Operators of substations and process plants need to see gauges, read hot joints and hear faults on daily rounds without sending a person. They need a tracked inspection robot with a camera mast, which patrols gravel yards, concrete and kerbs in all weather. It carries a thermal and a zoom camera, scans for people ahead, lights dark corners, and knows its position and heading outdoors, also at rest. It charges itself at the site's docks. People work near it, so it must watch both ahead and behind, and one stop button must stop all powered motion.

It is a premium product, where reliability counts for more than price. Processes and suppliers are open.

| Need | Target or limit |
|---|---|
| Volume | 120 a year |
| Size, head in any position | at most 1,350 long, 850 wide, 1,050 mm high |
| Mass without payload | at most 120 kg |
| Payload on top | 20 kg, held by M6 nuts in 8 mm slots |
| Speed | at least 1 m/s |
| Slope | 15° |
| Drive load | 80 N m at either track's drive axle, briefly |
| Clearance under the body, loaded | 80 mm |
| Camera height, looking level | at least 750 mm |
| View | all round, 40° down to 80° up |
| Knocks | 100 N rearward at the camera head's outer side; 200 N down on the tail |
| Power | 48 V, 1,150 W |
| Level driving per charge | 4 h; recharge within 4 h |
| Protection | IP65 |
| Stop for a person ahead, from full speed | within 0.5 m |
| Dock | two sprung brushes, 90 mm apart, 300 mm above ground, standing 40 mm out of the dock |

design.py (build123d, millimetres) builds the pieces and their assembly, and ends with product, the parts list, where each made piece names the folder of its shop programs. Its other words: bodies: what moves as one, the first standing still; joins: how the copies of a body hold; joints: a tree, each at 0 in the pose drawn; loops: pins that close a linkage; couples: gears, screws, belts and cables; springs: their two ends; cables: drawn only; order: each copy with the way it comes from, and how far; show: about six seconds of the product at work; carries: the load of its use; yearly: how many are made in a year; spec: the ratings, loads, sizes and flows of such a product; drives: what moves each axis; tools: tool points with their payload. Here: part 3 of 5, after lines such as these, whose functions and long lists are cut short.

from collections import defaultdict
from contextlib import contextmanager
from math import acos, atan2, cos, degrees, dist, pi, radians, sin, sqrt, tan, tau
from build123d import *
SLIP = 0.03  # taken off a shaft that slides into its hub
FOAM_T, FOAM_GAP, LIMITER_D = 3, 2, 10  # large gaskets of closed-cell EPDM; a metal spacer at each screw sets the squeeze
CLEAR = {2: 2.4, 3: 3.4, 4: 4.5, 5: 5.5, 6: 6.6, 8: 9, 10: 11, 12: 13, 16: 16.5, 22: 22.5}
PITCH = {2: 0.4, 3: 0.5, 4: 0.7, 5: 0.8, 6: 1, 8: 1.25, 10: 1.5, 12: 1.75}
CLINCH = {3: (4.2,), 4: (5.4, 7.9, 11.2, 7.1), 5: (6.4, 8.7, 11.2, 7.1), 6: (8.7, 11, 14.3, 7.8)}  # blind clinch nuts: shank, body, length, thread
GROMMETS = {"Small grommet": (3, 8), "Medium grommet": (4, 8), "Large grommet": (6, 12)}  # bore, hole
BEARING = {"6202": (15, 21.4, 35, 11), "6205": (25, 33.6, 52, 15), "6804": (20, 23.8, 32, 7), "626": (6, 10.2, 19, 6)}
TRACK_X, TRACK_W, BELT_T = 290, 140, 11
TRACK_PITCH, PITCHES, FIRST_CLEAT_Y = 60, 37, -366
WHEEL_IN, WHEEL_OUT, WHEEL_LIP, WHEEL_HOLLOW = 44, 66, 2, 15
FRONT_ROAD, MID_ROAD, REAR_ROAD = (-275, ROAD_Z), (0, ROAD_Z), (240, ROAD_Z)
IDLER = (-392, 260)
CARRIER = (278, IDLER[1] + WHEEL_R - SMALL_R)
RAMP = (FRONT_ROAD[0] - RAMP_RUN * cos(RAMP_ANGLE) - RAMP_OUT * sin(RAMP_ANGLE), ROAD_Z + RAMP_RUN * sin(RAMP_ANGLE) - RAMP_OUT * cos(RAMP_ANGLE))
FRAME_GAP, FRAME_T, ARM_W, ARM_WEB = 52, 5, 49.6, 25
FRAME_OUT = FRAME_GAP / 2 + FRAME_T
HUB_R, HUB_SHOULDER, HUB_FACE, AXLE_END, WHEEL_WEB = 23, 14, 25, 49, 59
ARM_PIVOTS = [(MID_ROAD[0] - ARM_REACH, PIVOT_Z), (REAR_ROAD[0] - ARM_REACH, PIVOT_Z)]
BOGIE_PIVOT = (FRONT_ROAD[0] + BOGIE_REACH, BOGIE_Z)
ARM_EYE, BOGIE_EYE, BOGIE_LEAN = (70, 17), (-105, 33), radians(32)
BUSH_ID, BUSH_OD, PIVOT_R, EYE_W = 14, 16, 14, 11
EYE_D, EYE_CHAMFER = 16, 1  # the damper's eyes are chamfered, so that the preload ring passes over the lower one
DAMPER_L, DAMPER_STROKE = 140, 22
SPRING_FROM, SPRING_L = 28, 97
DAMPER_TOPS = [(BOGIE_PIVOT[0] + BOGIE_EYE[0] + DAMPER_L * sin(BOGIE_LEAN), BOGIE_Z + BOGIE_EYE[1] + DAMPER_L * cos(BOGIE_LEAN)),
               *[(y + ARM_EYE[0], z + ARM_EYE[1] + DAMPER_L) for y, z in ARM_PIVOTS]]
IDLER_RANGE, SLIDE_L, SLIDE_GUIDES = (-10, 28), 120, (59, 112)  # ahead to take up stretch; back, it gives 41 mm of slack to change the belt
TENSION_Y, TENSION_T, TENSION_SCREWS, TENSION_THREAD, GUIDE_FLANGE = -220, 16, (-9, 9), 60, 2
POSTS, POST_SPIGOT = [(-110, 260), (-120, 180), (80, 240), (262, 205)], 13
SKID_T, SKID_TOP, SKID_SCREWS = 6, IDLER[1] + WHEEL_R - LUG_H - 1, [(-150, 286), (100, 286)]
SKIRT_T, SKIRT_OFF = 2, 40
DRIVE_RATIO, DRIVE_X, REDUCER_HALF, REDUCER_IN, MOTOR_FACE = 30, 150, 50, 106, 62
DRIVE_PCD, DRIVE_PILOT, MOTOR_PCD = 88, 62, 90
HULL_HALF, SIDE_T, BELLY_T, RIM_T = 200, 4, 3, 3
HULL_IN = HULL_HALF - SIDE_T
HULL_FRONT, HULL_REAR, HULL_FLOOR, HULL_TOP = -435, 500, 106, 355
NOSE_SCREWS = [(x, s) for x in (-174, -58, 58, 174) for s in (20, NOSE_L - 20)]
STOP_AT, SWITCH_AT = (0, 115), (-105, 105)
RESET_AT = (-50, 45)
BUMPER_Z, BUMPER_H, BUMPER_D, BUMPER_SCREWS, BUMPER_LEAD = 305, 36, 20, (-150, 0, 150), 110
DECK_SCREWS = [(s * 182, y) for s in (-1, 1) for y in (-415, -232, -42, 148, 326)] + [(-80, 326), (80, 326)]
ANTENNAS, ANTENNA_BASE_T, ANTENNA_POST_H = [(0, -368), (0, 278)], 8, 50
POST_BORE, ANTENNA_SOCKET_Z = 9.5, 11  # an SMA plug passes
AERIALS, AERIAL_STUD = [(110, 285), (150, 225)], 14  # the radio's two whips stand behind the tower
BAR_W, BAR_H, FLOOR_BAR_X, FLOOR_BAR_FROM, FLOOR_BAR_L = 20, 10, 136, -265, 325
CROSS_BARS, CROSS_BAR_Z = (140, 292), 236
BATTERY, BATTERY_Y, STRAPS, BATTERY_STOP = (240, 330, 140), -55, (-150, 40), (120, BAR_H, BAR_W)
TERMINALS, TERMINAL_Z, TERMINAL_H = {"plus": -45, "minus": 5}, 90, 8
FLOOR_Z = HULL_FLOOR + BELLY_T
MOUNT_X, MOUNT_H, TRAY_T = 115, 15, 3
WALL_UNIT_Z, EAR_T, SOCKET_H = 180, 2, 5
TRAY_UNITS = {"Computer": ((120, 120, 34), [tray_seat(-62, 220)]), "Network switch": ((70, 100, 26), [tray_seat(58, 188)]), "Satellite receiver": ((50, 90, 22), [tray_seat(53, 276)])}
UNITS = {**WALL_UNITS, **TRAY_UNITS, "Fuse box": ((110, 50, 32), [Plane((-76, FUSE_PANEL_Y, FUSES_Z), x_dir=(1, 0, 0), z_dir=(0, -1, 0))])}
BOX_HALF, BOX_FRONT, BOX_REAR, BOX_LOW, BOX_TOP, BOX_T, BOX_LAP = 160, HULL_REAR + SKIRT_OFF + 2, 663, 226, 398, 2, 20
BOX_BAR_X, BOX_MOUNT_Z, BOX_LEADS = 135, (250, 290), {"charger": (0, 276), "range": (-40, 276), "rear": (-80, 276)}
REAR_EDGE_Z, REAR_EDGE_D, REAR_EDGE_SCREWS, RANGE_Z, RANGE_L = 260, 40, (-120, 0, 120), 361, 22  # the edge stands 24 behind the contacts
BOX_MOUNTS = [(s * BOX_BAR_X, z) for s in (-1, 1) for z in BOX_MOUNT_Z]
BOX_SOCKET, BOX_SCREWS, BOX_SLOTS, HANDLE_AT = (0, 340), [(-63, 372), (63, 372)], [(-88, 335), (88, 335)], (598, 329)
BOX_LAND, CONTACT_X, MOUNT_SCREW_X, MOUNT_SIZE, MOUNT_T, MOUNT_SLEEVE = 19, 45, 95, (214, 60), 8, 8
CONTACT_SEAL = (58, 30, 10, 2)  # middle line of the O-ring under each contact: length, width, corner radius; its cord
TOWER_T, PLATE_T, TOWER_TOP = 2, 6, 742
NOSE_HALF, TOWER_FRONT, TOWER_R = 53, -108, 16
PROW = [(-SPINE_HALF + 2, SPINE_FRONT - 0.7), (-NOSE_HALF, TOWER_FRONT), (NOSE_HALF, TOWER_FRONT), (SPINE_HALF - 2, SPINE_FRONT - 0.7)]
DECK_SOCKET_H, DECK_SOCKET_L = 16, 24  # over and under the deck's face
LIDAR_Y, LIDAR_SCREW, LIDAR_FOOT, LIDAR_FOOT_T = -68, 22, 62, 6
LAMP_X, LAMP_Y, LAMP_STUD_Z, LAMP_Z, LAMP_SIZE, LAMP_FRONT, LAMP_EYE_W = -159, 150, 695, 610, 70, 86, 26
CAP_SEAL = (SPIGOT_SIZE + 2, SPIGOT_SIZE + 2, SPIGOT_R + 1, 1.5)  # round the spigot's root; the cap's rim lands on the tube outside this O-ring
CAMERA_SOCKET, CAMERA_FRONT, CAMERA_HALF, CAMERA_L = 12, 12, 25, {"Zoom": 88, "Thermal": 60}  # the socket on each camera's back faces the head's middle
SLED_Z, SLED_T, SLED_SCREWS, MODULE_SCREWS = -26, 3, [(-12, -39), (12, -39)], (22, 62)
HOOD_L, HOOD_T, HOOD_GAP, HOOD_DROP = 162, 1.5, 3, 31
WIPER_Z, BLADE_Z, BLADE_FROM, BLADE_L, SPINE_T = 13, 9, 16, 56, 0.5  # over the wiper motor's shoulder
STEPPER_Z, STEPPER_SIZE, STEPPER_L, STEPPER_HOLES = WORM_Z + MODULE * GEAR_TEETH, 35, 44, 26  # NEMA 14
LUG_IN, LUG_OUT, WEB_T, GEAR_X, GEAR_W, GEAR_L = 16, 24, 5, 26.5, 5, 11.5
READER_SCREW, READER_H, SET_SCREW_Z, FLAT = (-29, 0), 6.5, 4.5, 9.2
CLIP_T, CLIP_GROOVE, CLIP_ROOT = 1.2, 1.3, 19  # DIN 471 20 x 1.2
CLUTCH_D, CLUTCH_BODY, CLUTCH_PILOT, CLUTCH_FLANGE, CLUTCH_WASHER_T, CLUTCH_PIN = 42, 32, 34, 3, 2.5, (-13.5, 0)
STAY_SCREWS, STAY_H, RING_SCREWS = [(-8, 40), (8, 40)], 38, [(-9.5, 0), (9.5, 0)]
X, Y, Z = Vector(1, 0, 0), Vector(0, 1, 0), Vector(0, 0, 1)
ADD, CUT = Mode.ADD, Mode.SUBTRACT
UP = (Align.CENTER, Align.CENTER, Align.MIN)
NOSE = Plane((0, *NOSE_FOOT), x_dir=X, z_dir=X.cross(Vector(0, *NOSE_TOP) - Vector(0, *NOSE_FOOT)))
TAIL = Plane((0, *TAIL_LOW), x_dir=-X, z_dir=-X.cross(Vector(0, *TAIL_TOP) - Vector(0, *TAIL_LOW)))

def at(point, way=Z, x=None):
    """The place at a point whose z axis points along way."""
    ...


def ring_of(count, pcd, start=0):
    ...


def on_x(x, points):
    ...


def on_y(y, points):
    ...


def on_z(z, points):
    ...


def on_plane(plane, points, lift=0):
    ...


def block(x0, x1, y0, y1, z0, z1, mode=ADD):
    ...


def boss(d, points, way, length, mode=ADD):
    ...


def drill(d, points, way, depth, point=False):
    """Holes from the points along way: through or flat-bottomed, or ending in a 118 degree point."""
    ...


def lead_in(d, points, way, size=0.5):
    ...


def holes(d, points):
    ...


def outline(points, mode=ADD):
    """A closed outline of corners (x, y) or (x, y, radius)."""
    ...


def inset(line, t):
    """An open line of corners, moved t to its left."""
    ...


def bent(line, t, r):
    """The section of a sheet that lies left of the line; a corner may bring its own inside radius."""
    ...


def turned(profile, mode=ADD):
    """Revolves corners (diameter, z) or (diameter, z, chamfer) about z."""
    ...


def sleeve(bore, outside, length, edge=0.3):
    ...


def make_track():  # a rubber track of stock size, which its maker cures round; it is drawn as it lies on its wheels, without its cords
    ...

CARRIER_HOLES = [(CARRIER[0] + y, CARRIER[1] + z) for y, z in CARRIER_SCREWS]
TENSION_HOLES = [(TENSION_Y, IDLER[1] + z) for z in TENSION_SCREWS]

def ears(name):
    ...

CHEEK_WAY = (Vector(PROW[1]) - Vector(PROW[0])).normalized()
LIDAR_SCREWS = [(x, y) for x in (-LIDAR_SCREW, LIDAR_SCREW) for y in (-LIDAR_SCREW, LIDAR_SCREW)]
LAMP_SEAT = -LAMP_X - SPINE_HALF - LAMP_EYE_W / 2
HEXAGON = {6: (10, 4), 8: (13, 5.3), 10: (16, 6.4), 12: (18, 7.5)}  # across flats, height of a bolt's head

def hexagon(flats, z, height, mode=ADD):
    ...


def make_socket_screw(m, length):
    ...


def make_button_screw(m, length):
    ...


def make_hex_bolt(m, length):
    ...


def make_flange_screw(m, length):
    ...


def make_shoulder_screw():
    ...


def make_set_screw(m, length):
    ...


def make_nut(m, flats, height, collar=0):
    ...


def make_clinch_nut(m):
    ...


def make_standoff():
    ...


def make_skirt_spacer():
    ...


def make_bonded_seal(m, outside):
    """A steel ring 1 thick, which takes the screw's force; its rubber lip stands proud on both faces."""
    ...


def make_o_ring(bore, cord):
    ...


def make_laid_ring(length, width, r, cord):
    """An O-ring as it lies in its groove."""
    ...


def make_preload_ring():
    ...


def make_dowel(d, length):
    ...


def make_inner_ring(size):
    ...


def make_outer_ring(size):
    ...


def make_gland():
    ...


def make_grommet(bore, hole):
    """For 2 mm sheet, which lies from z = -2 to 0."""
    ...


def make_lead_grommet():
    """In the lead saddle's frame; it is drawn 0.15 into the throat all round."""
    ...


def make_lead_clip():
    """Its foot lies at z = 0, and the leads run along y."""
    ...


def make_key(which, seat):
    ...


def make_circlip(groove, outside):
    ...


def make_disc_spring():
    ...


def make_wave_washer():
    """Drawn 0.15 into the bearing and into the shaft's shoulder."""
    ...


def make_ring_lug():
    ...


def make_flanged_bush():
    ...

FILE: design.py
# ---------------------------------------------------------------- bought units
def damper_half(eye_z, profile):
    eye = [(-EYE_W / 2, 0, eye_z)]
    with BuildPart() as p:
        boss(EYE_D, eye, X, EYE_W)
        chamfer(p.edges().filter_by(GeomType.CIRCLE), EYE_CHAMFER)
        turned(profile)
        drill(8.05, eye, X, EYE_W)
    return p.part


PISTON_Z = 90


def make_damper_body():
    return damper_half(0, [(0, 4), (10, 4), (10, 17), (20, 17, 0.5), (20, PISTON_Z + 10, 1), (8.1, PISTON_Z + 10), (8.1, PISTON_Z + 6), (15.1, PISTON_Z + 6),
                           (15.1, PISTON_Z - DAMPER_STROKE), (0, PISTON_Z - DAMPER_STROKE)])


def make_damper_rod():
    seat = SPRING_FROM + SPRING_L
    return damper_half(DAMPER_L, [(0, PISTON_Z), (15, PISTON_Z), (15, PISTON_Z + 6), (8, PISTON_Z + 6), (8, seat), (36, seat), (36, seat + 3, 1), (10, seat + 3),
                                  (10, DAMPER_L - 4), (0, DAMPER_L - 4)])


def make_reducer_case():
    """z runs outward from the robot's middle, y to the motor."""
    with BuildPart() as p:
        with BuildSketch(Plane.XY.offset(REDUCER_IN)):
            RectangleRounded(2 * REDUCER_HALF, 2 * REDUCER_HALF, 12)
        extrude(amount=HULL_IN - REDUCER_IN)
        block(-40, 40, 0, MOTOR_FACE, DRIVE_X - 40, DRIVE_X + 40)
        drill(DRIVE_PILOT, [(0, 0, HULL_IN)], -Z, 10)
        drill(36.1, [(0, 0, REDUCER_IN + 4)], Z, HULL_IN)
        drill(46.1, [(0, 0, REDUCER_IN + 4.9)], Z, 8.2)
        drill(70, [(0, MOTOR_FACE, DRIVE_X)], -Y, 4)
        drill(28.1, [(0, MOTOR_FACE, DRIVE_X)], -Y, MOTOR_FACE)
        drill(38.1, [(0, 39.9, DRIVE_X)], Y, 8.2)
        drill(8, on_z(HULL_IN, ring_of(4, DRIVE_PCD, 45)), -Z, 20)
        drill(6, on_y(MOTOR_FACE, MOTOR_SCREWS), -Y, 14)
    return p.part


MOTOR_SCREWS = [(x, DRIVE_X + z) for x, z in ring_of(4, MOTOR_PCD, 45)]
MOTOR_L, MOTOR_SOCKETS = 185, (95, 145)


def make_reducer_output():
    with BuildPart() as p:
        turned([(20, REDUCER_IN + 5), (46, REDUCER_IN + 5), (46, REDUCER_IN + 13), (36, REDUCER_IN + 13), (36, HULL_IN - 10), (20, HULL_IN - 10, 0.5)])
        block(0, 12.8, -3, 3, REDUCER_IN, HULL_IN, CUT)
    return p.part


def make_reducer_input():
    """z runs from the output's axis to the motor."""
    with BuildPart() as p:
        turned([(0, 19), (28, 19), (28, 40), (38, 40), (38, 48), (28, 48), (28, MOTOR_FACE - 5), (19, MOTOR_FACE - 5, 0.5), (19, 26), (0, 26)])
        block(0, 12.3, -3, 3, 26, MOTOR_FACE, CUT)
    return p.part


def make_drive_motor():
    """80 square, with brake and encoder; its face lies at z = 0 and its sockets toward +x."""
    with BuildPart() as p:
        with BuildSketch():
            RectangleRounded(80, 80, 5)
        extrude(amount=120)
        with BuildSketch(Plane.XY.offset(8)):
            with Locations(*ring_of(4, MOTOR_PCD + 10, 45)):
                Rectangle(22, 22)
        extrude(amount=112, mode=CUT)
        turned([(0, 120), (74, 120), (74, 155, 2), (60, 155), (60, MOTOR_L, 3), (0, MOTOR_L)])
        boss(69.95, [(0, 0, 0)], -Z, 3)
        for z in MOTOR_SOCKETS:
            boss(18, [(0, 0, z)], X, 48)
        turned([(0, -3), (19.1, -3), (19.1, 20), (45, 20), (45, 105), (19.1, 105), (19.1, 171), (0, 171)], CUT)
        drill(CLEAR[6], on_z(0, ring_of(4, MOTOR_PCD, 45)), Z, 8)
    return p.part


def make_drive_rotor():
    with BuildPart() as p:
        turned([(0, -35), (19, -35, 0.5), (19, 20.2), (44, 20.2), (44, 104.8), (19, 104.8), (19, 170), (0, 170)])
        block(0, 12, -3, 3, -33, -8)
    return p.part


def make_stepper():
    """NEMA 14; its face lies at z = 0 and its shaft points to +z."""
    with BuildPart() as p:
        Box(STEPPER_SIZE, STEPPER_SIZE, STEPPER_L, align=(Align.CENTER, Align.CENTER, Align.MAX))
        chamfer(p.edges().filter_by(Axis.Z), 3)
        boss(22, [(0, 0, 0)], Z, 2)
        turned([(0, 1 - STEPPER_L), (5.1, 1 - STEPPER_L), (5.1, 6 - STEPPER_L), (20.4, 6 - STEPPER_L), (20.4, -6), (5.1, -6), (5.1, 2), (0, 2)], CUT)
        drill(3, on_z(0, ring_of(4, STEPPER_HOLES * sqrt(2), 45)), -Z, 5)
    return p.part


def make_stepper_rotor():
    end = GEAR_X + GEAR_L - LUG_IN
    with BuildPart() as p:
        turned([(0, 2 - STEPPER_L), (5 - SLIP, 2 - STEPPER_L), (5 - SLIP, 6.1 - STEPPER_L), (20, 6.1 - STEPPER_L), (20, -6.1), (5 - SLIP, -6.1), (5 - SLIP, end, 0.3), (0, end)])
        block(-3, -2, -3, 3, 8, end, CUT)
    return p.part


def make_encoder_head():
    with BuildPart() as p:
        block(READER_SCREW[0] - 4, -CLUTCH_BODY / 2 - 1, -7, 7, 0, READER_H)
        drill(3.2, on_z(0, [READER_SCREW]), Z, READER_H)
    return p.part


def make_slip_ring():
    with BuildPart() as p:
        turned([(6.1, 0), (24, 0), (24, 2), (12.5, 2), (12.5, 22), (0, 22), (0, 18), (6.1, 18)])
        drill(2.2, on_z(0, RING_SCREWS), Z, 2)
    return p.part


def make_slip_ring_rotor():
    with BuildPart() as p:
        turned([(0, -16), (6, -16, 0.5), (6, 17.9), (0, 17.9)])
    return p.part


def camera_module(lens, length):
    """In the front cap's frame."""
    back, half = -CAMERA_FRONT - length, CAMERA_SOCKET / 2
    with BuildPart() as p:
        block(-CAMERA_HALF, CAMERA_HALF, SLED_Z, -SLED_Z, -CAMERA_FRONT, back)
        chamfer(p.edges().filter_by(Axis.Z).group_by(Axis.Y)[-1], 6)
        block(-half, half, -8, 8, back, back - CAMERA_SOCKET)
        turned([(0, -CAMERA_FRONT), (lens, -CAMERA_FRONT), (lens, 4, 1), (lens - 6, 4), (lens - 8, 2), (0, 2)])
        drill(3, [(0, SLED_Z, -z) for z in MODULE_SCREWS], Y, 6)
    return p.part


def make_pane(d):
    with BuildPart() as p:
        Cylinder(d / 2, 3, align=UP)
    return p.part


def make_wiper_motor():
    """Its shoulder lies at z = 0, with an M8 nose."""
    with BuildPart() as p:
        turned([(0, -36), (12, -36), (12, 0), (8, 0), (8, 6, 0.5), (3.05, 6), (3.05, -6), (0, -6)])
    return p.part


def make_wiper_shaft():
    with BuildPart() as p:
        turned([(0, -5.9), (3 - SLIP, -5.9), (3 - SLIP, WIPER_Z + 6, 0.3), (0, WIPER_Z + 6)])
        block(-2, 2, -2, -1, WIPER_Z, WIPER_Z + 6, CUT)
    return p.part


def make_lidar():
    with BuildPart() as p:
        with BuildSketch():
            RectangleRounded(LIDAR_FOOT, LIDAR_FOOT, 5)
        extrude(amount=LIDAR_FOOT_T)
        turned([(0, LIDAR_FOOT_T), (53, LIDAR_FOOT_T), (53, 16), (51, 17), (51, 43, 2), (0, 43)])
        block(-16, 16, 4, 24, LIDAR_FOOT_T, 46)
        drill(CLEAR[4], on_z(0, LIDAR_SCREWS), Z, LIDAR_FOOT_T)
    return p.part

def make_lamp_body():
    """z points ahead from the bezel's seat, y is up."""
    depth = LAMP_Y - LAMP_FRONT - 12
    with BuildPart() as p:
        with BuildSketch():
            RectangleRounded(LAMP_SIZE, LAMP_SIZE, 14)
        extrude(amount=-depth)
        with BuildSketch(Plane.XY.offset(-6)):  # cooling ribs
            with GridLocations(LAMP_SIZE, 9, 2, 6):
                Rectangle(5, 4)
        extrude(amount=6 - depth, mode=CUT)
        boss(8, [(0, LAMP_SIZE / 2, 11 - depth)], Y, 12)
    return p.part


def make_lamp_bezel():
    with BuildPart() as p:
        with BuildSketch():
            RectangleRounded(LAMP_SIZE, LAMP_SIZE, 14)
        extrude(amount=12)
        fillet(p.edges().group_by(Axis.Z)[-1], 3)
        drill(44, [(0, 0, 0)], Z, 12)
        lead_in(44, [(0, 0, 12)], -Z, 2)
        with Locations(*on_z(12, ring_of(4, 68, 45))):  # its four sunk screw heads
            Cylinder(3.5, 5, mode=CUT)
            Cylinder(2.7, 5, align=(Align.CENTER, Align.CENTER, Align.MAX))
        drill(2.5, on_z(12, ring_of(4, 68, 45)), -Z, 1.5)
    return p.part


def make_lamp_lens():
    with BuildPart() as p:
        turned([(0, 0), (44, 0), (44, 10), (30, 11.5), (0, 12)])
    return p.part


def make_antenna():
    with BuildPart() as p:
        with BuildSketch(Plane.XZ):
            with BuildLine():
                Polyline((0, 19), (15.875 / 2, 19), (15.875 / 2, 0), (22, 0), (25, 6), (50, 19), (74, 25), (79, 29), (80, 45))
                ThreePointArc((80, 45), (42, 63), (0, 69))
                Line((0, 69), (0, 19))
            make_face()
        revolve(axis=Axis.Z)
        for angle in range(0, 360, 45):  # ribs under the dish
            with BuildSketch(Plane.XZ.rotated((0, 0, angle))):
                outline([(20, 1), (24, 1), (62, 21), (62, 24), (20, 24)])
            extrude(amount=1.5, both=True)
        boss(6.35, [(0, 0, 19)], -Z, 19 - ANTENNA_SOCKET_Z)  # the SMA socket in the middle of the mount
    return p.part


def make_radio_aerial():
    with BuildPart() as p:
        panel_part(16, AERIAL_STUD, [(26, 0), (26, 22, 2), (16, 30), (12, 160, 2)])
    return p.part


def safety_edge(depth, half, screws):
    """Its back lies at y = 0, and it faces -y."""
    with BuildPart() as p:
        with BuildSketch(Plane.YZ):
            outline([(0, -BUMPER_H / 2), (0, BUMPER_H / 2), (-depth, BUMPER_H / 2, 12), (-depth, -BUMPER_H / 2, 6)])
        extrude(amount=half, both=True)
        drill(5, [(x, 0, 0) for x in screws], -Y, 11)
    return p.part


def make_bumper():
    return safety_edge(BUMPER_D, HULL_HALF + 4, BUMPER_SCREWS)


def make_rear_bumper():
    return safety_edge(REAR_EDGE_D, BOX_HALF, REAR_EDGE_SCREWS)


def panel_part(thread, behind, front):
    """A part for a round panel hole; the panel's face lies at z = 0."""
    turned([(0, -behind), (thread, -behind, 0.8), (thread, 0), *front, (0, front[-1][1])])


def make_stop_button():  # 22 mm panel hole
    with BuildPart() as p:
        panel_part(22, 40, [(30, 0), (30, 8), (24, 8), (24, 12), (44, 12, 1), (44, 19), (36, 23), (20, 25)])
    return p.part


def make_reset_button():  # 16 mm panel hole
    with BuildPart() as p:
        panel_part(16, 24, [(20, 0), (20, 3, 1), (13, 3), (13, 4.5, 0.5)])
    return p.part


def make_main_switch():  # 22 mm panel hole
    with BuildPart() as p:
        panel_part(22, 40, [(54, 0), (54, 8, 2)])
        block(-26, 26, -6, 6, 8, 17)
    return p.part


def make_charge_socket():  # 22 mm panel hole
    with BuildPart() as p:
        panel_part(22, 22, [(32, 0), (32, 7, 1.5)])
    return p.part


def make_range_sensor():  # 22 mm panel hole
    with BuildPart() as p:
        panel_part(22, RANGE_L, [(28, 0), (28, 5, 1)])
        drill(16, [(0, 0, 5)], -Z, 0.5)
    return p.part


def make_deck_socket():  # M12 x 1 at both ends, in a 16 mm panel hole
    with BuildPart() as p:
        panel_part(16, 12, [(15, 0), (15, DECK_SOCKET_H, 0.5)])
        hexagon(19, 0, 4)
        boss(12, [(0, 0, -12)], -Z, DECK_SOCKET_L - 12)
        drill(8, [(0, 0, DECK_SOCKET_H)], -Z, 2)
    return p.part


def make_sensor_socket():
    with BuildPart() as p:
        panel_part(16, 12, [(15, 0), (15, 8), (11, 8), (11, 19, 1)])
        hexagon(21, 0, 5)
        drill(8, [(0, 0, 19)], -Z, 8)
    return p.part


def make_microphone():
    with BuildPart() as p:
        panel_part(16, 16, [(24, 0), (24, 4, 1)])
        drill(1.5, on_z(4, [(0, 0), *ring_of(6, 10)]), -Z, 2)
    return p.part


def make_breather():
    with BuildPart() as p:
        panel_part(12, 10, [(15.8, 0), (15.8, 3, 1)])
    return p.part


def make_vent_membrane():
    """As it lies behind the tower's right air slot, with its middle at z = 0."""
    corner = Vector(inset(PROW, TOWER_T)[1])
    with BuildPart() as p:
        with BuildSketch():
            bent([tuple(corner - CHEEK_WAY * 38)[:2], (corner.X, corner.Y), (-26, corner.Y)], 0.3, TOWER_R - TOWER_T - 0.3)
        extrude(amount=8, both=True)
    return p.part


def make_slot_membrane():
    with BuildPart() as p:
        with BuildSketch():
            RectangleRounded(16, 38, 4)
        extrude(amount=0.3)
    return p.part


def make_pocket_handle():
    with BuildPart() as p:
        with BuildSketch():
            RectangleRounded(84, 44, 5)
        extrude(amount=3)
        with BuildSketch():
            RectangleRounded(71.6, 31.6, 2)
        extrude(amount=-18)
        with BuildSketch(Plane.YZ):  # snap barbs
            outline([(15, -BOX_T), (16.5, -BOX_T), (15.8, -BOX_T - 4), (15, -BOX_T - 4)])
            mirror(about=Plane.YZ)
        extrude(amount=8, both=True)
        with BuildSketch(Plane.XY.offset(3)):
            RectangleRounded(68, 28, 2)
        extrude(amount=-19, mode=CUT)
    return p.part


def make_charger():
    with BuildPart() as p:
        block(-75, 75, 0, 80, -12, 18)
        drill(5, [(x, 0, 0) for x, _ in BOX_SCREWS], Y, 10)
    return p.part


def make_battery():
    with BuildPart() as p:
        Box(*BATTERY, align=UP)
        fillet(p.edges(), 4)
        boss(20, [(x, -BATTERY[1] / 2, TERMINAL_Z) for x in TERMINALS.values()], -Y, TERMINAL_H)
    return p.part


def make_rubber_mount():
    with BuildPart() as p:
        turned([(0, -10), (6, -10, 0.6), (6, 0), (20, 0), (20, MOUNT_H), (6, MOUNT_H), (6, MOUNT_H - 7.5), (0, MOUNT_H - 7.5)])
    return p.part


# Sockets: on the tray's units they stand on the lid, at (x, y); on the upright units on the upper side, at (x, height over the seat)
SOCKETS = {"Servo driver": {"power": (0, 24), "minus": (0, 8), "motor": (42, 16), "encoder": (20, 16), "bus": (-30, 16), "enable": (-46, 8), "enable out": (-46, 24)},
           "Fuse box": {"switch": (-46, 8), "plus": (-23, 8), "charger": (0, 8), "minus": (23, 8), "left minus": (46, 8), "switched": (-46, 24), "contactor": (-23, 24), "right minus": (0, 24),
                        "board": (46, 24)},
           "Contactor": {"in": (-20, 26), "right": (0, 26), "left": (20, 26), "coil": (10, 9)},
           "Converter 24 V": {"board": (0, 14)}, "Converter 12 V": {"board": (0, 14)},
           "Computer": {"power": (-20, -45), "board": (-20, -25), "safety": (0, -10), "right": (10, 45), "left": (25, -45), "net": (10, -25), "receiver": (48, -30)},
           "Network switch": {"zoom": (-8, 40), "thermal": (-8, 20), "lidar": (-8, 0), "power": (8, -40), "computer": (26, 40), "aerial 1": (26, -10), "aerial 2": (26, -40)},
           "Safety relay": {"power": (-32, 22), "coil": (-32, 8), "bumper": (-16, 8), "lidar": (-16, 22), "reset": (0, 22), "computer": (16, 22), "stop": (16, 8), "range": (32, 22), "rear": (32, 8),
                            "enable": (0, 8)},
           "Satellite receiver": {"computer": (-12, 32), "front": (-12, -30), "rear": (12, -10)}}


def socket_seat(name, which):
    (_, width, height), (u, v) = UNITS[name][0], SOCKETS[name][which]
    return at((u, v, height), Z, X) if name in TRAY_UNITS else at((u, width / 2, v), Y, X)


def make_unit(name):
    length, width, height = UNITS[name][0]
    with BuildPart() as p:
        with BuildSketch():
            RectangleRounded(length + 24, 40, 3)
            holes(CLEAR[4], ears(name))
        extrude(amount=EAR_T)
        with BuildSketch():
            RectangleRounded(length, width, 3)
        extrude(amount=height)
        with Locations(*[socket_seat(name, which) for which in SOCKETS[name]]):
            Box(12, 10, SOCKET_H, align=UP)
    return p.part


# ---------------------------------------------------------------- pieces: how each is built, and what it is
PIECES, BUILD = {}, {}
WHITE, GREEN, BLACK, BRIGHT = "white paint", "#2fd12f paint", "black anodised", "aluminium"
SHEET, BAR, PROFILE, STEEL, STAINLESS = "aluminium 5052-H32", "aluminium 6061-T6", "aluminium 6063-T6", "steel C45", "stainless steel 303"


def made(material, finish, *names, **more):
    for name in names:
        folder = name.lower().replace(" ", "_")
        PIECES[name], BUILD[name] = {"folder": folder, "material": material, "finish": finish, **more}, globals()["make_" + folder]


def bought(name, what, build, *sizes, **more):
    PIECES[name], BUILD[name] = {"bought": what, **more}, lambda: build(*sizes)
    return name


def threads(m, points, way, depth, male=False, pitch=None):
    return [{"male": male, "d": m, "pitch": pitch or PITCH[m], "from": list(p), "to": list(Vector(p) + way * depth)} for p in points]


UNC_5_8 = 25.4 / 11
made(SHEET, WHITE, "Belly", "Hull rim", "Notch plate", "Nose panel", "Deck", "Spine", "Upper box", "Lower box", "Recess ceiling", "Recess floor", "Lidar shelf",
     "Tower foot", "Tower top", "Tower door", "Hood", "Head hatch")
made(SHEET, GREEN, "Side plate", "Box shell", "Box lid", "Box frame", "Box cover")
made(SHEET, BRIGHT, "Tray", "Fuse panel", "Camera sled", "Battery strap")
made(BAR, GREEN, "Box bar")
made(BAR, WHITE, "Hull side", "Floor bar", "Cross bar", "Battery stop", "Antenna base", "Head base", "Drive end plate", "Plain end plate", "Thermal cap", "Zoom cap", "Rear cap",
     "Lamp washer", "Wiper arm")
made(BAR, WHITE, "Antenna post", threads=threads(16, [(0, 0, -4)], -Z, 15, True, 1.5) + threads(15.875, [(0, 0, ANTENNA_POST_H + 4)], Z, 14, True, UNC_5_8))
made(BAR, WHITE, "Lamp stud", threads=threads(12, [(0, 0, -3)], -Z, 12, True) + threads(12, [(0, 0, LAMP_SEAT + 28)], Z, 24, True))
made(PROFILE, WHITE, "Centre frame", "Camera tube")
made(PROFILE, "#b3ab9a paint", "Rail")
made(BAR, "#e9e9ec paint", "Large wheel", "Small wheel", "Sprocket rim")
made(BAR, BLACK, "Frame plate", "Swing arm", "Bogie arm", "Carrier block", "Tension block", "Frame spacer", "Damper spacer", "Frame post",
     "Shaft housing", "Lamp arm", "Sprocket")
made(BAR, BLACK, "Idler slide", threads=threads(10, [(0, SLIDE_L, 0)], -Y, TENSION_THREAD))
made("aluminium 7075-T6", BLACK, "Sprocket hub")
made(BAR, BRIGHT, "Worm bracket", "Camera hub", "Front beam", "Rear beam")
made(STEEL, "blackened steel", "Worm")
made(STEEL, "zinc steel", "Axle", "Drive shaft", "End washer")
made(STAINLESS, "#1c1c1e paint", "Pan shaft")
made(STAINLESS, "stainless steel", "Pivot sleeve", "Seal sleeve", "Guide bush", "Dowel sleeve", "Clutch hub")
made("stainless spring steel 301", "stainless steel", "Wiper spring", "Blade spine", flexible=True)
made("stainless steel 304", "stainless steel", "Tilt shaft", "Clutch washer")
made("steel DC01", "zinc steel", "Ring stay", "Lead bracket")
made("structural steel S355", "zinc steel", "Bearing retainer")
made("spring steel", "#c81414 paint", "Spring", "Front spring")
made("phosphor bronze", "bronze", "Worm wheel")
made("brass C360", "brass", "Spur gear")
made("copper", "nickel", "Dock contact")
made("acetal (POM)", "black plastic", "Contact mount", "Belt skid", "Tooth ring")
made("acrylic", "#2fb52f plastic", "Name strip")
made("ASA", "black plastic", "Rail cap", "Lead saddle")
made("ASA", "white plastic", "Vent cowl")
made("rubber NR", "black rubber", "Large tyre", "Small tyre")
made("rubber EPDM", "black rubber", "Base gasket", "End gasket", "Lidar gasket", "Hatch gasket", "Wiper blade")
made("foam", "black rubber", "Deck gasket", "Nose gasket", "Bumper gasket", "Door gasket", "Foot gasket", "Box gasket", "Mount gasket", "Rear bumper gasket", "Battery pad")
made("FR4", "green", "Power board", "Pan board", "Tilt board")

DAMPER = "hydraulic damper, 140 eye to eye, 22 stroke, with bump stops, spring seat and bushed eyes"
REDUCER = "right-angle bevel reducer 30:1, 20 mm hollow output, 90 N m"
MOTOR = "brushless servo motor 48 V 500 W 3000 rpm, 80 frame, with 24 V power-off brake and encoder"
STEPPER = "stepper motor NEMA 14, 44 long, 24 V 1.2 A 0.3 N m"
SLIP_RING = "capsule slip ring 12.5 mm, 18 ways 2 A, for 100 Mbit Ethernet"
WIPER = "gear motor 12 mm, 24 V 1 W 0.1 N m, with absolute angle sensor and sealed shaft"
LAMP = "LED work lamp 24 V 10 W, IP67"
bought("Damper body", DAMPER, make_damper_body, finish="black paint", material="aluminium", grams=90, threads=threads(20, [(0, 0, 17)], Z, 28, True, 1))
bought("Damper rod", DAMPER, make_damper_rod, finish="blackened steel", material="steel", grams=60)
bought("Preload ring", "lock nut KM4, M20 x 1", make_preload_ring, finish="blackened steel", material="steel", grams=19, threads=threads(20, [(0, 0, 0)], Z, 6, pitch=1))
bought("Shoulder screw", "shoulder screw ISO 7379 8 x 25, M6", make_shoulder_screw, finish="blackened steel", material="steel", grams=17, threads=threads(6, [(0, 0, -ARM_WEB)], -Z, 11, True))
bought("Flange screw M8x20", "flanged button screw ISO 7380-2 M8 x 20", make_flange_screw, 8, 20, finish="zinc steel", material="steel", grams=12, threads=threads(8, [(0, 0, 0)], -Z, 20, True))
bought("Skirt spacer", "hexagon standoff M5 x 40, male and female, 10 across flats", make_skirt_spacer, finish=BLACK, material="aluminium", grams=9,
       threads=threads(5, [(0, 0, 0)], -Z, 8, True) + threads(5, [(0, 0, SKIRT_OFF)], -Z, 14))
bought("Track", f"endless rubber track {TRACK_W} x {TRACK_PITCH} x {PITCHES}, aramid cords, with drive lugs and guide horns", make_track, finish="black rubber", material="rubber NR", grams=6800)
bought("Pivot bush", "flanged plain bush 14 x 16 x 13, PTFE lined", make_flanged_bush, finish="bronze", material="bronze", grams=6)
bought("Reducer case", REDUCER, make_reducer_case, finish="aluminium", material="aluminium", grams=1700,
       threads=threads(8, on_z(HULL_IN, ring_of(4, DRIVE_PCD, 45)), -Z, 20) + threads(6, on_y(MOTOR_FACE, MOTOR_SCREWS), -Y, 14))
bought("Reducer output", REDUCER, make_reducer_output, finish="steel", material="steel", grams=550)
bought("Reducer input", REDUCER, make_reducer_input, finish="steel", material="steel", grams=150)
bought("Drive motor", MOTOR, make_drive_motor, finish="black paint", material="aluminium", grams=2000)
bought("Drive rotor", MOTOR, make_drive_rotor, finish="steel", material="steel", grams=700)
bought("Inner key", "parallel key DIN 6885 A 6 x 6 x 40", make_key, "inner", 20, finish="steel", material="steel", grams=11)
bought("Outer key", "parallel key DIN 6885 A 8 x 7 x 28", make_key, "outer", 25, finish="steel", material="steel", grams=12)
bought("Wheel key", "low parallel key DIN 6885-3 A 6 x 4 x 16", make_key, "wheel", 20, finish="steel", material="steel", grams=3)
bought("Circlip", "circlip DIN 471 25 x 1.2", make_circlip, 23.9, 30, finish="blackened steel", material="spring steel", grams=2, flexible=True)
bought("Clutch clip", "circlip DIN 471 20 x 1.2", make_circlip, CLIP_ROOT, 23.6, finish="blackened steel", material="spring steel", grams=1.3, flexible=True)
bought("Disc spring", "disc spring DIN 2093 C 40 x 20.4 x 1", make_disc_spring, finish="blackened steel", material="spring steel", grams=7.3)
bought("Wave washer", "wave washer 20.2 x 23.6 x 0.25, 30 N", make_wave_washer, finish="blackened steel", material="spring steel", grams=0.3, flexible=True)
bought("Ring lug", "crimp ring lug M5, 2.5 mm2, tinned, bent at a right angle", make_ring_lug, finish="zinc steel", material="copper", grams=1.5)
for name, (bore, outside, width) in {"Drive seal": (32, 52, 7), "Pan seal": (22, 32, 7), "Tilt seal": (20, 28, 4)}.items():
    bought(name, f"shaft seal DIN 3760 {bore} x {outside} x {width}, NBR", sleeve, bore - 0.4, outside + 0.2, width, finish="black rubber", material="rubber NBR", grams=outside / 4)
for size in BEARING:  # all with two rubber seals, greased for life
    bought(f"Bearing {size} inner", f"BEARING {size}", make_inner_ring, size)
    bought(f"Bearing {size} outer", f"BEARING {size}", make_outer_ring, size)
bought("Stepper", STEPPER, make_stepper, finish="black paint", material="steel", grams=190, threads=threads(3, on_z(0, ring_of(4, STEPPER_HOLES * sqrt(2), 45)), -Z, 5))
bought("Stepper rotor", STEPPER, make_stepper_rotor, finish="steel", material="steel", grams=65)
bought("Encoder head", "read head of an absolute magnetic encoder, 17 bit, SSI, 5 V", make_encoder_head, finish="black plastic", material="PC", grams=4)
bought("Encoder ring", "magnetic code ring 32 x 42 x 2", sleeve, CLUTCH_BODY + 0.1, CLUTCH_D, 2, 0, finish="blackened steel", material="steel", grams=8)
bought("Slip ring", SLIP_RING, make_slip_ring, finish="black plastic", material="PC", grams=9)
bought("Ring sleeve", "silicone tube 6 x 12, 8 long, slit to go over the leads", sleeve, 5.6, 12.4, 8, 0, finish="black rubber", material="silicone", grams=1)
bought("Slip ring rotor", SLIP_RING, make_slip_ring_rotor, finish="black plastic", material="PC", grams=4)
MODULE_THREADS = threads(3, [(0, SLED_Z, -z) for z in MODULE_SCREWS], Y, 6)
bought("Zoom camera", "30x zoom network camera block 12 V 5 W", camera_module, 40, CAMERA_L["Zoom"], finish="black plastic", material="aluminium", grams=280, threads=MODULE_THREADS)
bought("Thermal camera", "thermal network camera core 640 x 512, 12 V 3 W", camera_module, 34, CAMERA_L["Thermal"], finish="black plastic", material="aluminium", grams=160, threads=MODULE_THREADS)
bought("Thermal window", "germanium window 42.6 x 3", make_pane, 42.6, finish="#55565a plastic", material="glass", grams=23)
bought("Zoom window", "coated glass window 55.6 x 3", make_pane, 55.6, finish="#c9ccd0 plastic", material="glass", grams=18)
bought("Wiper motor", WIPER, make_wiper_motor, finish="steel", material="steel", grams=18, threads=threads(8, [(0, 0, 0)], Z, 6, True))
bought("Wiper shaft", WIPER, make_wiper_shaft, finish="steel", material="steel", grams=1)
bought("Lidar", "2D lidar 270 degrees 20 m with two protective-field outputs, 24 V 4 W, IP67", make_lidar, finish="black plastic", material="PC", grams=140)
bought("Lamp body", LAMP, make_lamp_body, finish="black paint", material="aluminium", grams=260, threads=threads(8, [(0, LAMP_SIZE / 2, 23 + LAMP_FRONT - LAMP_Y)], Y, 12, True))
bought("Lamp bezel", LAMP, make_lamp_bezel, finish="#d01616 paint", material="aluminium", grams=45)
bought("Lamp lens", LAMP, make_lamp_lens, finish="white plastic", material="PC", grams=15)
bought("Antenna", "GNSS antenna 160 mm, 5/8-11 mount with the SMA socket in its middle", make_antenna, finish="white plastic", material="ASA", grams=420, threads=threads(15.875, [(0, 0, 0)], Z, 19, pitch=UNC_5_8))
bought("Bumper", "safety edge 36 x 20 on its aluminium rail, two channels", make_bumper, finish="black plastic", material="aluminium", grams=330,
       threads=threads(5, [(x, 0, 0) for x in BUMPER_SCREWS], -Y, 11))
M22, M16 = threads(22, [(0, 0, 0)], -Z, 14, True, 1.5), threads(16, [(0, 0, 0)], -Z, 12, True, 1.5)
bought("Rear bumper", "safety edge 36 x 40 on its aluminium rail, two channels, 20 overtravel", make_rear_bumper, finish="black plastic", material="aluminium", grams=320,
       threads=threads(5, [(x, 0, 0) for x in REAR_EDGE_SCREWS], -Y, 11))
bought("Range sensor", "ultrasonic range sensor 30 to 1500 mm, 24 V 0.5 W, two switching outputs, 22 mm, IP67", make_range_sensor, finish="black plastic", material="PA6", grams=25, threads=M22)
for name, coding in (("Supply socket", "A-coded, 8 poles 2 A"), ("Camera socket", "D-coded, 4 poles"), ("Lidar socket", "X-coded, 8 poles"), ("Field socket", "B-coded, 5 poles")):
    bought(name, f"bulkhead coupler with an M12 connector at each end, {coding}, on an M16 thread with seal, IP67", make_deck_socket, finish="nickel", material="zinc", grams=24, threads=M16)
bought("Stop button", "emergency stop button 22 mm, two NC contacts, IP65", make_stop_button, finish="#d01616 plastic", material="PA6", grams=55, threads=M22)
bought("Reset button", "push button 16 mm, one NO contact, IP67", make_reset_button, finish="#2a4fb0 plastic", material="PA6", grams=15, threads=M16)
bought("Radio aerial", "whip aerial 2.4 and 5 GHz, 4 dBi, on an M16 stud with SMA socket and seal, IP67", make_radio_aerial, finish="black plastic", material="ASA", grams=60, threads=M16)
bought("Main switch", "battery isolator switch 48 V 100 A, IP65 with its panel seal", make_main_switch, finish="black plastic", material="PA6", grams=120, threads=M22)
bought("Charge socket", "charging socket 58 V 10 A with cap, IP67", make_charge_socket, finish="#b9b9b9 plastic", material="PA6", grams=40, threads=M22)
bought("Sensor socket", "panel socket M16, 4 pins, for plug-on gas and air probes, IP67", make_sensor_socket, finish="#8f8b80 paint", material="brass", grams=25, threads=M16)
bought("Microphone", "panel microphone 5 V, IP65", make_microphone, finish="#6c6c68 paint", material="aluminium", grams=20, threads=M16)
bought("Pocket handle", "snap-in pocket handle 84 x 44", make_pocket_handle, finish="black plastic", material="PA6", grams=22)
bought("Charger", "charge controller 58.4 V 10 A with dock detection, potted, IP67", make_charger, finish="aluminium", material="aluminium", grams=450,
       threads=threads(5, [(x, 0, 0) for x, _ in BOX_SCREWS], Y, 10))
bought("Battery", "LiFePO4 battery 48 V 30 Ah, 60 A, with protection board and thermistor", make_battery, finish="#27447c plastic", material="ABS", grams=13000)
bought("Rubber mount", "anti-vibration mount 20 x 15, M6 stud and M6 nut", make_rubber_mount, finish="black plastic", material="steel", grams=16,
       threads=threads(6, [(0, 0, 0)], -Z, 10, True) + threads(6, [(0, 0, MOUNT_H)], -Z, 7.5))
bought("Breather", "membrane breather M12 x 1.5, IP67", make_breather, finish="black plastic", material="PA6", grams=2, threads=threads(12, [(0, 0, 0)], -Z, 10, True, 1.5))
bought("Vent membrane", "vent membrane 16 x 60, on a self-adhesive polyester backing, IP67", make_vent_membrane, finish="black plastic", material="PET", grams=0.3, flexible=True)
bought("Slot membrane", "vent membrane 16 x 38, on a self-adhesive polyester backing, IP67", make_slot_membrane, finish="black plastic", material="PET", grams=0.2, flexible=True)
bought("Hood spacer", "nylon spacer 4.2 x 10 x 3", sleeve, 4.2, 10, HOOD_GAP, 0, finish="white plastic", material="PA6", grams=0.2)
for name, (bore, hole) in GROMMETS.items():
    bought(name, f"grommet {bore} x {hole} x 2, EPDM", make_grommet, bore, hole, finish="black rubber", material="rubber EPDM", grams=hole / 16)
bought("Lead grommet", "slit cable insert 17 x 5 x 3 for three 3 mm leads, silicone", make_lead_grommet, finish="black rubber", material="silicone", grams=0.3)
bought("Lead clip", "screw-on flat cable clip 11 x 3, nylon, with gripping ribs", make_lead_clip, finish="white plastic", material="PA6", grams=0.4)
bought("Cable gland", "GLAND M16", make_gland)
for name, what, grams in [("Servo driver", "servo driver 48 V 15 A, 30 A peak, CAN, with its own 24 V brake output and a looped two-channel STO input that cuts torque and that output", 380),
                          ("Fuse box", "fuse box 58 V: 40 A main fuse, 15 A for the charger, 10 A branch, minus bar", 200),
                          ("Contactor", "DC contactor 48 V 60 A, 24 V coil, with pre-charge and mirror contact", 190), ("Converter 24 V", "DC-DC converter 48 V to 24 V 150 W", 260),
                          ("Converter 12 V", "DC-DC converter 48 V to 12 V 100 W", 260), ("Computer", "fanless computer 12 V 30 W with CAN, RS-485 and 24 V inputs and outputs", 650),
                          ("Network switch", "four-port Ethernet switch with Wi-Fi radio and two SMA sockets, 12 V 6 W, with a 24 V passive PoE input for one port", 160),
                          ("Safety relay", "configurable safety relay 24 V 4 W: five inputs of two channels, reset, override, two 6 A contacts, a two-channel 24 V safety output", 180),
                          ("Satellite receiver", "dual-antenna GNSS receiver with inertial unit 5 V 3 W", 130)]:
    bought(name, what, make_unit, name, finish="#3a3d42 paint", material="aluminium", grams=grams)

FASTENERS = {"Screw": ("ISO4762", make_socket_screw), "Button screw": ("ISO7380", make_button_screw), "Bolt": ("ISO4017", make_hex_bolt), "Set screw": ("ISO4026", make_set_screw)}


def screw(kind, m, length):
    standard, build = FASTENERS[kind]
    return bought(f"{kind} M{m}x{length}", f"{standard} M{m}x{length}", build, m, length)


for m, height, collar in ((6, 5.2, 1.8), (8, 6.8, 2.4), (12, 10.8, 3.6)):
    bought(f"Lock nut M{m}", f"ISO7040 M{m}", make_nut, m, HEXAGON[m][0], height, collar)
for m in (10, 12):
    bought(f"Thin nut M{m}", f"ISO4035 M{m}", make_nut, m, HEXAGON[m][0], m / 2)
for m, flats in ((12, 15), (16, 20), (22, 27)):
    bought(f"Panel nut M{m}", f"panel nut M{m} x 1.5", make_nut, m, flats, 4, finish="brass", material="brass", grams=m * m / 60, threads=threads(m, [(0, 0, 0)], Z, 4, pitch=1.5))
for m, sizes, grams in ((3, (3.2, 9, 0.8), 0.3), (4, (4.3, 12, 1), 0.8), (12, (13, 37, 3), 22)):
    bought(f"Large washer M{m}", f"large washer ISO 7093 M{m}", sleeve, *sizes, 0, finish="zinc steel", material="steel", grams=grams)
for m, outside in ((5, 9), (6, 11), (8, 14)):
    bought(f"Bonded seal M{m}", f"bonded seal M{m}, steel ring with NBR lip", make_bonded_seal, m, outside, finish="zinc steel", material="rubber NBR", grams=m / 12)
for name, bore, cord in (("Housing ring", 102, 2), ("Shaft ring", 17.5, 1.5)):
    bought(name, f"ORING {bore}x{cord}", make_o_ring, bore, cord, finish="black rubber", material="rubber NBR")
for name, bore, seal in (("Cap ring", 110, CAP_SEAL), ("Contact ring", 48, CONTACT_SEAL)):
    bought(name, f"O-ring {bore} x {seal[3]}, EPDM, laid in an oblong groove", make_laid_ring, *seal, finish="black rubber", material="rubber EPDM", grams=0.6)
bought("Mount sleeve", "round spacer 4.3 x 8 x 8, stainless", sleeve, 4.3, MOUNT_SLEEVE, MOUNT_T, finish="stainless steel", material="stainless steel", grams=2.2)
bought("Squeeze limiter", "round spacer 6.3 x 10 x 2, stainless", sleeve, 6.3, LIMITER_D, FOAM_GAP, 0, finish="stainless steel", material="stainless steel", grams=0.7)
for m in (4, 5, 6):
    bought(f"Clinch nut M{m}", f"blind self-clinching nut M{m}", make_clinch_nut, m, finish="zinc steel", material="steel", grams=m * m / 7, threads=threads(m, [(0, 0, -0.9)], Z, CLINCH[m][3]))
for d, length in ((3, 10), (4, 16)):
    bought(f"Dowel {d}x{length}", f"ISO2338 {d}x{length}", make_dowel, d, length)
bought("Standoff M3x12", "blind self-clinching standoff M3 x 12", make_standoff, finish="zinc steel", material="steel", grams=1, threads=threads(3, [(0, 0, 12)], -Z, 6.5))

# ---------------------------------------------------------------- assembly, step by step
PLACES, BODIES, JOINS, JOINTS, COUPLES, LOOPS, SPRINGS, DRIVES, ORDER = defaultdict(list), defaultdict(list, hull=[]), [], [], [], [], [], [], [[]]


def copy(piece, place=Location(), body="hull"):
    PLACES[piece].append(place)
    BODIES[body].append(name := f"{piece}-{len(PLACES[piece])}")
    return name


def step(names, way, travel, **more):
    ORDER[-1].append({"put": names, **({"from": list(way), "travel": travel} if ORDER[-1] and way else {}), **more})


def by_way_of(*moves):
    """The step before comes from further off: these moves lead on outward."""
    last = ORDER[-1][-1]
    last["path"] = [list(Vector(last.pop("from")) * last.pop("travel")), *map(list, moves)]


def fit(piece, places=Location(), way=None, travel=60, body="hull", join=None):
    """Puts copies in one step, by default along their own z axis; join is (to which copy, how)."""
    several = isinstance(places, list)
    names = [copy(piece, place, body) for place in (places if several else [places])]
    step(names, way or Plane(PLACES[piece][-1]).z_dir, travel)
    JOINS.extend([name, *join] for name in names if join)
    return names if several else names[0]


def fasten(kind, m, length, points, way, body="hull"):
    """Screws whose heads bear at the points and face along way. Those without a lock nut go in with thread locker, which also seals open threads."""
    return fit(screw(kind, m, length), [at(p, way) for p in points], way, length + 3, body)


def nuts(piece, points, way, travel=25, body="hull", join=None):
    return fit(piece, [at(p, way) for p in points], way, travel, body, join)


def clinch(m, points, way, sheet):
    nuts(f"Clinch nut M{m}", points, way, 6, join=(sheet, "press"))  # the sheet flows into a knurled undercut, here and on the standoffs; the shank is drawn plain


def sealed(kind, m, length, points, way, body="hull"):
    """Screws through an outside wall, each on a bonded seal."""
    nuts(f"Bonded seal M{m}", points, way, 8, body)
    fasten(kind, m, length, [Vector(p) + way for p in points], way, body)


def foam_gasket(piece, place, screws, travel=60):
    """A foam gasket on the face at place, with a limiter at each screw."""
    fit(piece, place * Pos(0, 0, (FOAM_GAP - FOAM_T) / 2), travel=travel)
    fit("Squeeze limiter", [place * Pos(*screw_at) for screw_at in screws], travel=10)


@contextmanager
def group(name, way=None, travel=100, **more):
    """What is built aside and then put as one."""
    ORDER.append([])
    yield
    steps = ORDER.pop()
    ORDER[-1].append({"group": name, "steps": steps})
    step(["@" + name], way if len(ORDER[-1]) > 1 else None, travel, **more)


def joint(name, on, point, axis, kind="hinge", **more):
    JOINTS.append({"name": name, "type": kind, "on": on, "moves": name, "at": list(point), "axis": list(axis), **more})


def bearing(size, point, way, housing, shaft, bodies, travel=60):
    """A bearing that stands on the point and comes from way; bodies are the housing's and the shaft's."""
    outer, inner = (copy(f"Bearing {size} {ring}", at(point, way), body) for ring, body in zip(("outer", "inner"), bodies))
    step([outer, inner], way, travel)
    JOINS.extend([ring, seat, "press"] for ring, seat in ((outer, housing), (inner, shaft)) if seat)


def coming(piece):
    """The name of a piece's next copy."""
    return f"{piece}-{len(PLACES[piece]) + 1}"


def build_hull():
    belly = fit("Belly")
    clinch(4, on_plane(NOSE, NOSE_SCREWS, -BELLY_T), -NOSE.z_dir, belly)
    clinch(5, on_y(HULL_REAR - BELLY_T, BOX_MOUNTS), -Y, belly)
    sides = [fit("Hull side", Pos(s * (HULL_HALF - SIDE_T / 2), 0, 0), s * X, join=(belly, "weld")) for s in (-1, 1)]  # TIG
    fit("Floor bar", [Pos(s * FLOOR_BAR_X, 0, FLOOR_Z) for s in (-1, 1)], Z, 300, join=(belly, "weld"))
    fit("Battery stop", [Pos(0, BATTERY_Y + s * ((BATTERY[1] + BATTERY_STOP[1]) / 2 + 1), FLOOR_Z) for s in (-1, 1)], Z, 300, join=(belly, "weld"))
    bars = fit("Cross bar", [Pos(0, y, CROSS_BAR_Z) for y in CROSS_BARS], Z, 150)
    with group("hull rim", Z):
        rim = fit("Hull rim", Pos(0, 0, HULL_TOP), join=(belly, "weld"))
        clinch(5, on_z(HULL_TOP, DECK_SCREWS), -Z, rim)
    JOINS.extend([name, side, "weld"] for name in bars + [rim] for side in sides)
    foam_gasket("Bumper gasket", at((0, HULL_FRONT, BUMPER_Z), -Y, X), [(x, 0) for x in BUMPER_SCREWS])
    fit("Bumper", Pos(0, HULL_FRONT - FOAM_GAP, BUMPER_Z), -Y)
    fasten("Screw", 5, 12, [(x, HULL_FRONT + BELLY_T, BUMPER_Z) for x in BUMPER_SCREWS], Y)
    by_way_of(Y * 60, Z * 100)
    for piece, (x, s), m in (("Stop button", STOP_AT, 22), ("Main switch", SWITCH_AT, 22), ("Reset button", RESET_AT, 16)):
        fit(piece, TAIL.location * Pos(-x, s))
        nuts(f"Panel nut M{m}", on_plane(TAIL, [(-x, s)], -BELLY_T), -TAIL.z_dir, 42)
        by_way_of(-Y * (265 - s), Z * 150)
    nuts("Cable gland", on_y(HULL_REAR, BOX_LEADS.values()), Y, 60)
    nuts("Panel nut M16", on_y(HULL_REAR - BELLY_T, BOX_LEADS.values()), -Y)
    by_way_of(-Y * 230, Z * 150)


def build_axle(name, centre, host, host_body):
    axle = coming("Axle")
    bearing("6202", centre - X * HUB_SHOULDER, -X, host, axle, (host_body, name))
    fit("Axle", at(centre, X), X, 110, name)
    bearing("6202", centre + X * HUB_SHOULDER, X, host, axle, (host_body, name))
    joint(name, host_body, centre, X)


def build_wheel(name, centre, size, way):
    with group(f"{name} wheel {'left' if way.X > 0 else 'right'}", way):
        disc = fit(f"{size} wheel", at(centre, way, Z), body=name)
        tyre = fit(f"{size} tyre", at(centre + way * WHEEL_IN, way), -way, body=name, join=(disc, "glue"))
    fasten("Bolt", 8, 25, [centre + way * WHEEL_WEB], way, name)  # set in threadlocker; it clamps wheel and inner ring to the axle's shoulder
    return tyre


def arm_swing(pivot, eye, top):
    """How far an arm turns before its damper is shut, and how far the damper turns on the arm."""
    reach, span, shut = dist(pivot, eye), dist(pivot, top), DAMPER_L - DAMPER_STROKE
    corner = lambda a, b, opposite: degrees(acos((a ** 2 + b ** 2 - opposite ** 2) / (2 * a * b)))
    return round(corner(reach, span, DAMPER_L) - corner(reach, span, shut), 2), round(corner(reach, shut, span) - corner(reach, DAMPER_L, span), 2)


def build_arm(name, piece, coil_name, spot, pivot, eye, top, stations, out):
    eye = (pivot[0] + eye[0], pivot[1] + eye[1])
    low, high, hinge = spot(eye), spot(top), spot(pivot)
    line, body, rod = (high - low).normalized(), name + " damper", name + " damper rod"
    with group(name, -out, 110):
        lever = fit(piece, Pos(hinge), body=name)
        for s in (-1, 1):
            fit("Pivot bush", at(hinge + X * s * ARM_W / 2, s * X), body=name, join=(lever, "press"))
        fit("Pivot sleeve", at(hinge - X * FRAME_GAP / 2, X))
        for station, centre in stations:
            build_axle(station, centre, lever, name)
        with group(body, line):
            tube, piston = copy("Damper body", at(low, line, X), body), copy("Damper rod", at(low, line, X), rod)
            step([tube, piston], None, 0)
            spring = fit(coil_name, at(low + line * SPRING_FROM, line), -line, 150)
            fit("Preload ring", at(low + line * (SPRING_FROM - 6), line), -line, 50, body)
        nuts("Shoulder screw", [low + out * ARM_WEB / 2], out, 40, name)
        nuts("Lock nut M6", [low - out * ARM_WEB / 2], -out, body=name)
    axis, (swing, lean) = X * (1 if eye[0] > pivot[0] else -1), arm_swing(pivot, eye, top)
    joint(name, "hull", hinge, axis, range=[0, swing])
    joint(body, name, low, -axis, range=[0, lean])
    joint(rod, body, low, -line, "slide", range=[0, DAMPER_STROKE])
    LOOPS.append({"between": [rod, "hull"], "at": list(high), "axis": list(X)})
    SPRINGS.append({"copy": spring, "from": [body, list(low + line * SPRING_FROM)], "to": [rod, list(low + line * (SPRING_FROM + SPRING_L))]})

def build_tensioner(side, spot, out):
    slide, bolt, middle = f"{side} idler slide", f"{side} tension bolt", spot((TENSION_Y, IDLER[1]))
    with group(f"{side} tensioner", -out):
        block_name = fit("Idler slide", Pos(spot(IDLER)), body=slide)
        build_axle(f"{side} idler", spot(IDLER), block_name, slide)
        with group(bolt, Y):
            fit("Tension block", Pos(middle))
            lead, = fasten("Bolt", 10, 90, [middle + Y * TENSION_T / 2], Y, bolt)  # it sets the slide, and the guide bushes then clamp it
            for k in range(2):  # locked against each other, they push the slide ahead
                nuts("Thin nut M10", [middle - Y * (TENSION_T / 2 + 0.1 + 5 * k)], -Y, 80, bolt)
    joint(slide, "hull", spot(IDLER), Y, "slide", range=list(IDLER_RANGE))
    joint(bolt, "hull", middle, -Y, range=[360 * end / PITCH[10] for end in IDLER_RANGE], holds_by=[lead, block_name])
    COUPLES.append({"follows": slide, "drive": bolt, "ratio": PITCH[10] / 360, "between": [block_name, lead]})


def build_side_frame(side, s):
    out = X * s
    spot = lambda place, u=0: Vector(s * (TRACK_X + u), *place)
    spots = lambda places, u: [spot(place, u) for place in places]
    stations = {f"{side} {name}": (spot(place), size) for name, place, size in [("front wheel", FRONT_ROAD, "Large"), ("ramp wheel", RAMP, "Small"),
                ("middle wheel", MID_ROAD, "Large"), ("rear wheel", REAR_ROAD, "Large"), ("carrier", CARRIER, "Small"), ("idler", IDLER, "Large")]}
    hubs = [(name, centre) for name, (centre, _) in stations.items()]
    through = [BOGIE_PIVOT, *ARM_PIVOTS, *DAMPER_TOPS]
    guides, slide = [(IDLER[0] + y, IDLER[1]) for y in SLIDE_GUIDES], f"{side} idler slide"
    with group(f"{side} side frame", out, 250):  # it is built on its outer plate, whose long screws stand up and guide spacers and arms
        fit("Frame plate", Pos(spot((0, 0), (FRAME_GAP + FRAME_T) / 2)))
        fasten("Screw", 8, 75, spots(through, FRAME_OUT), out)
        fasten("Screw", 8, 80, spots(POSTS, FRAME_OUT), out)
        nuts("Damper spacer", spots(DAMPER_TOPS, FRAME_GAP / 2), -out, 80)
        nuts("Frame spacer", spots(POSTS, FRAME_GAP / 2), -out, 80)
        build_arm(f"{side} bogie arm", "Bogie arm", "Front spring", spot, BOGIE_PIVOT, BOGIE_EYE, DAMPER_TOPS[0], hubs[:2], out)
        for k, which in enumerate(("middle", "rear")):
            build_arm(f"{side} {which} arm", "Swing arm", "Spring", spot, ARM_PIVOTS[k], ARM_EYE, DAMPER_TOPS[k + 1], [hubs[k + 2]], out)
        with group(f"{side} carrier", -out):
            build_axle(*hubs[4], fit("Carrier block", Pos(spot(CARRIER))), "hull")
        fasten("Screw", 6, 16, spots(CARRIER_HOLES, FRAME_OUT), out)
        build_tensioner(side, spot, out)
        fasten("Screw", 6, 16, spots(TENSION_HOLES, FRAME_OUT), out)
        nuts("Guide bush", spots(guides, FRAME_OUT), out, body=slide)
        fasten("Screw", 6, 18, spots(guides, FRAME_OUT + GUIDE_FLANGE), out, slide)
        nuts("Damper spacer", spots(DAMPER_TOPS, -EYE_W / 2 - 0.1), -out, 50)
        fit("Frame plate", Pos(spot((0, 0), -(FRAME_GAP + FRAME_T) / 2)), -out)
        nuts("Lock nut M8", spots(through, -FRAME_OUT), -out)
        fasten("Screw", 6, 16, spots(CARRIER_HOLES + TENSION_HOLES, -FRAME_OUT), -out)
        fasten("Screw", 6, 10, spots(guides, 0.2 - FRAME_GAP / 2), -out, slide)  # their heads run in the inner plate's slots
        for u in (-1, 1):
            fit("Belt skid", Pos(spot((0, 0), u * (FRAME_OUT + SKID_T / 2))), out * u)
            fasten("Button screw", 5, 12, spots(SKID_SCREWS, u * (FRAME_OUT + SKID_T)), out * u)
        nuts("Frame post", spots(POSTS, -FRAME_OUT), -out)  # their shoulders are bedded in sealant on the hull
        for name, (centre, size) in stations.items():
            build_wheel(name, centre, size, -out)
    nuts("Flange screw M8x20", on_x(s * HULL_IN, POSTS), -out)
    by_way_of(-out * 60, Z * 250)
    return stations
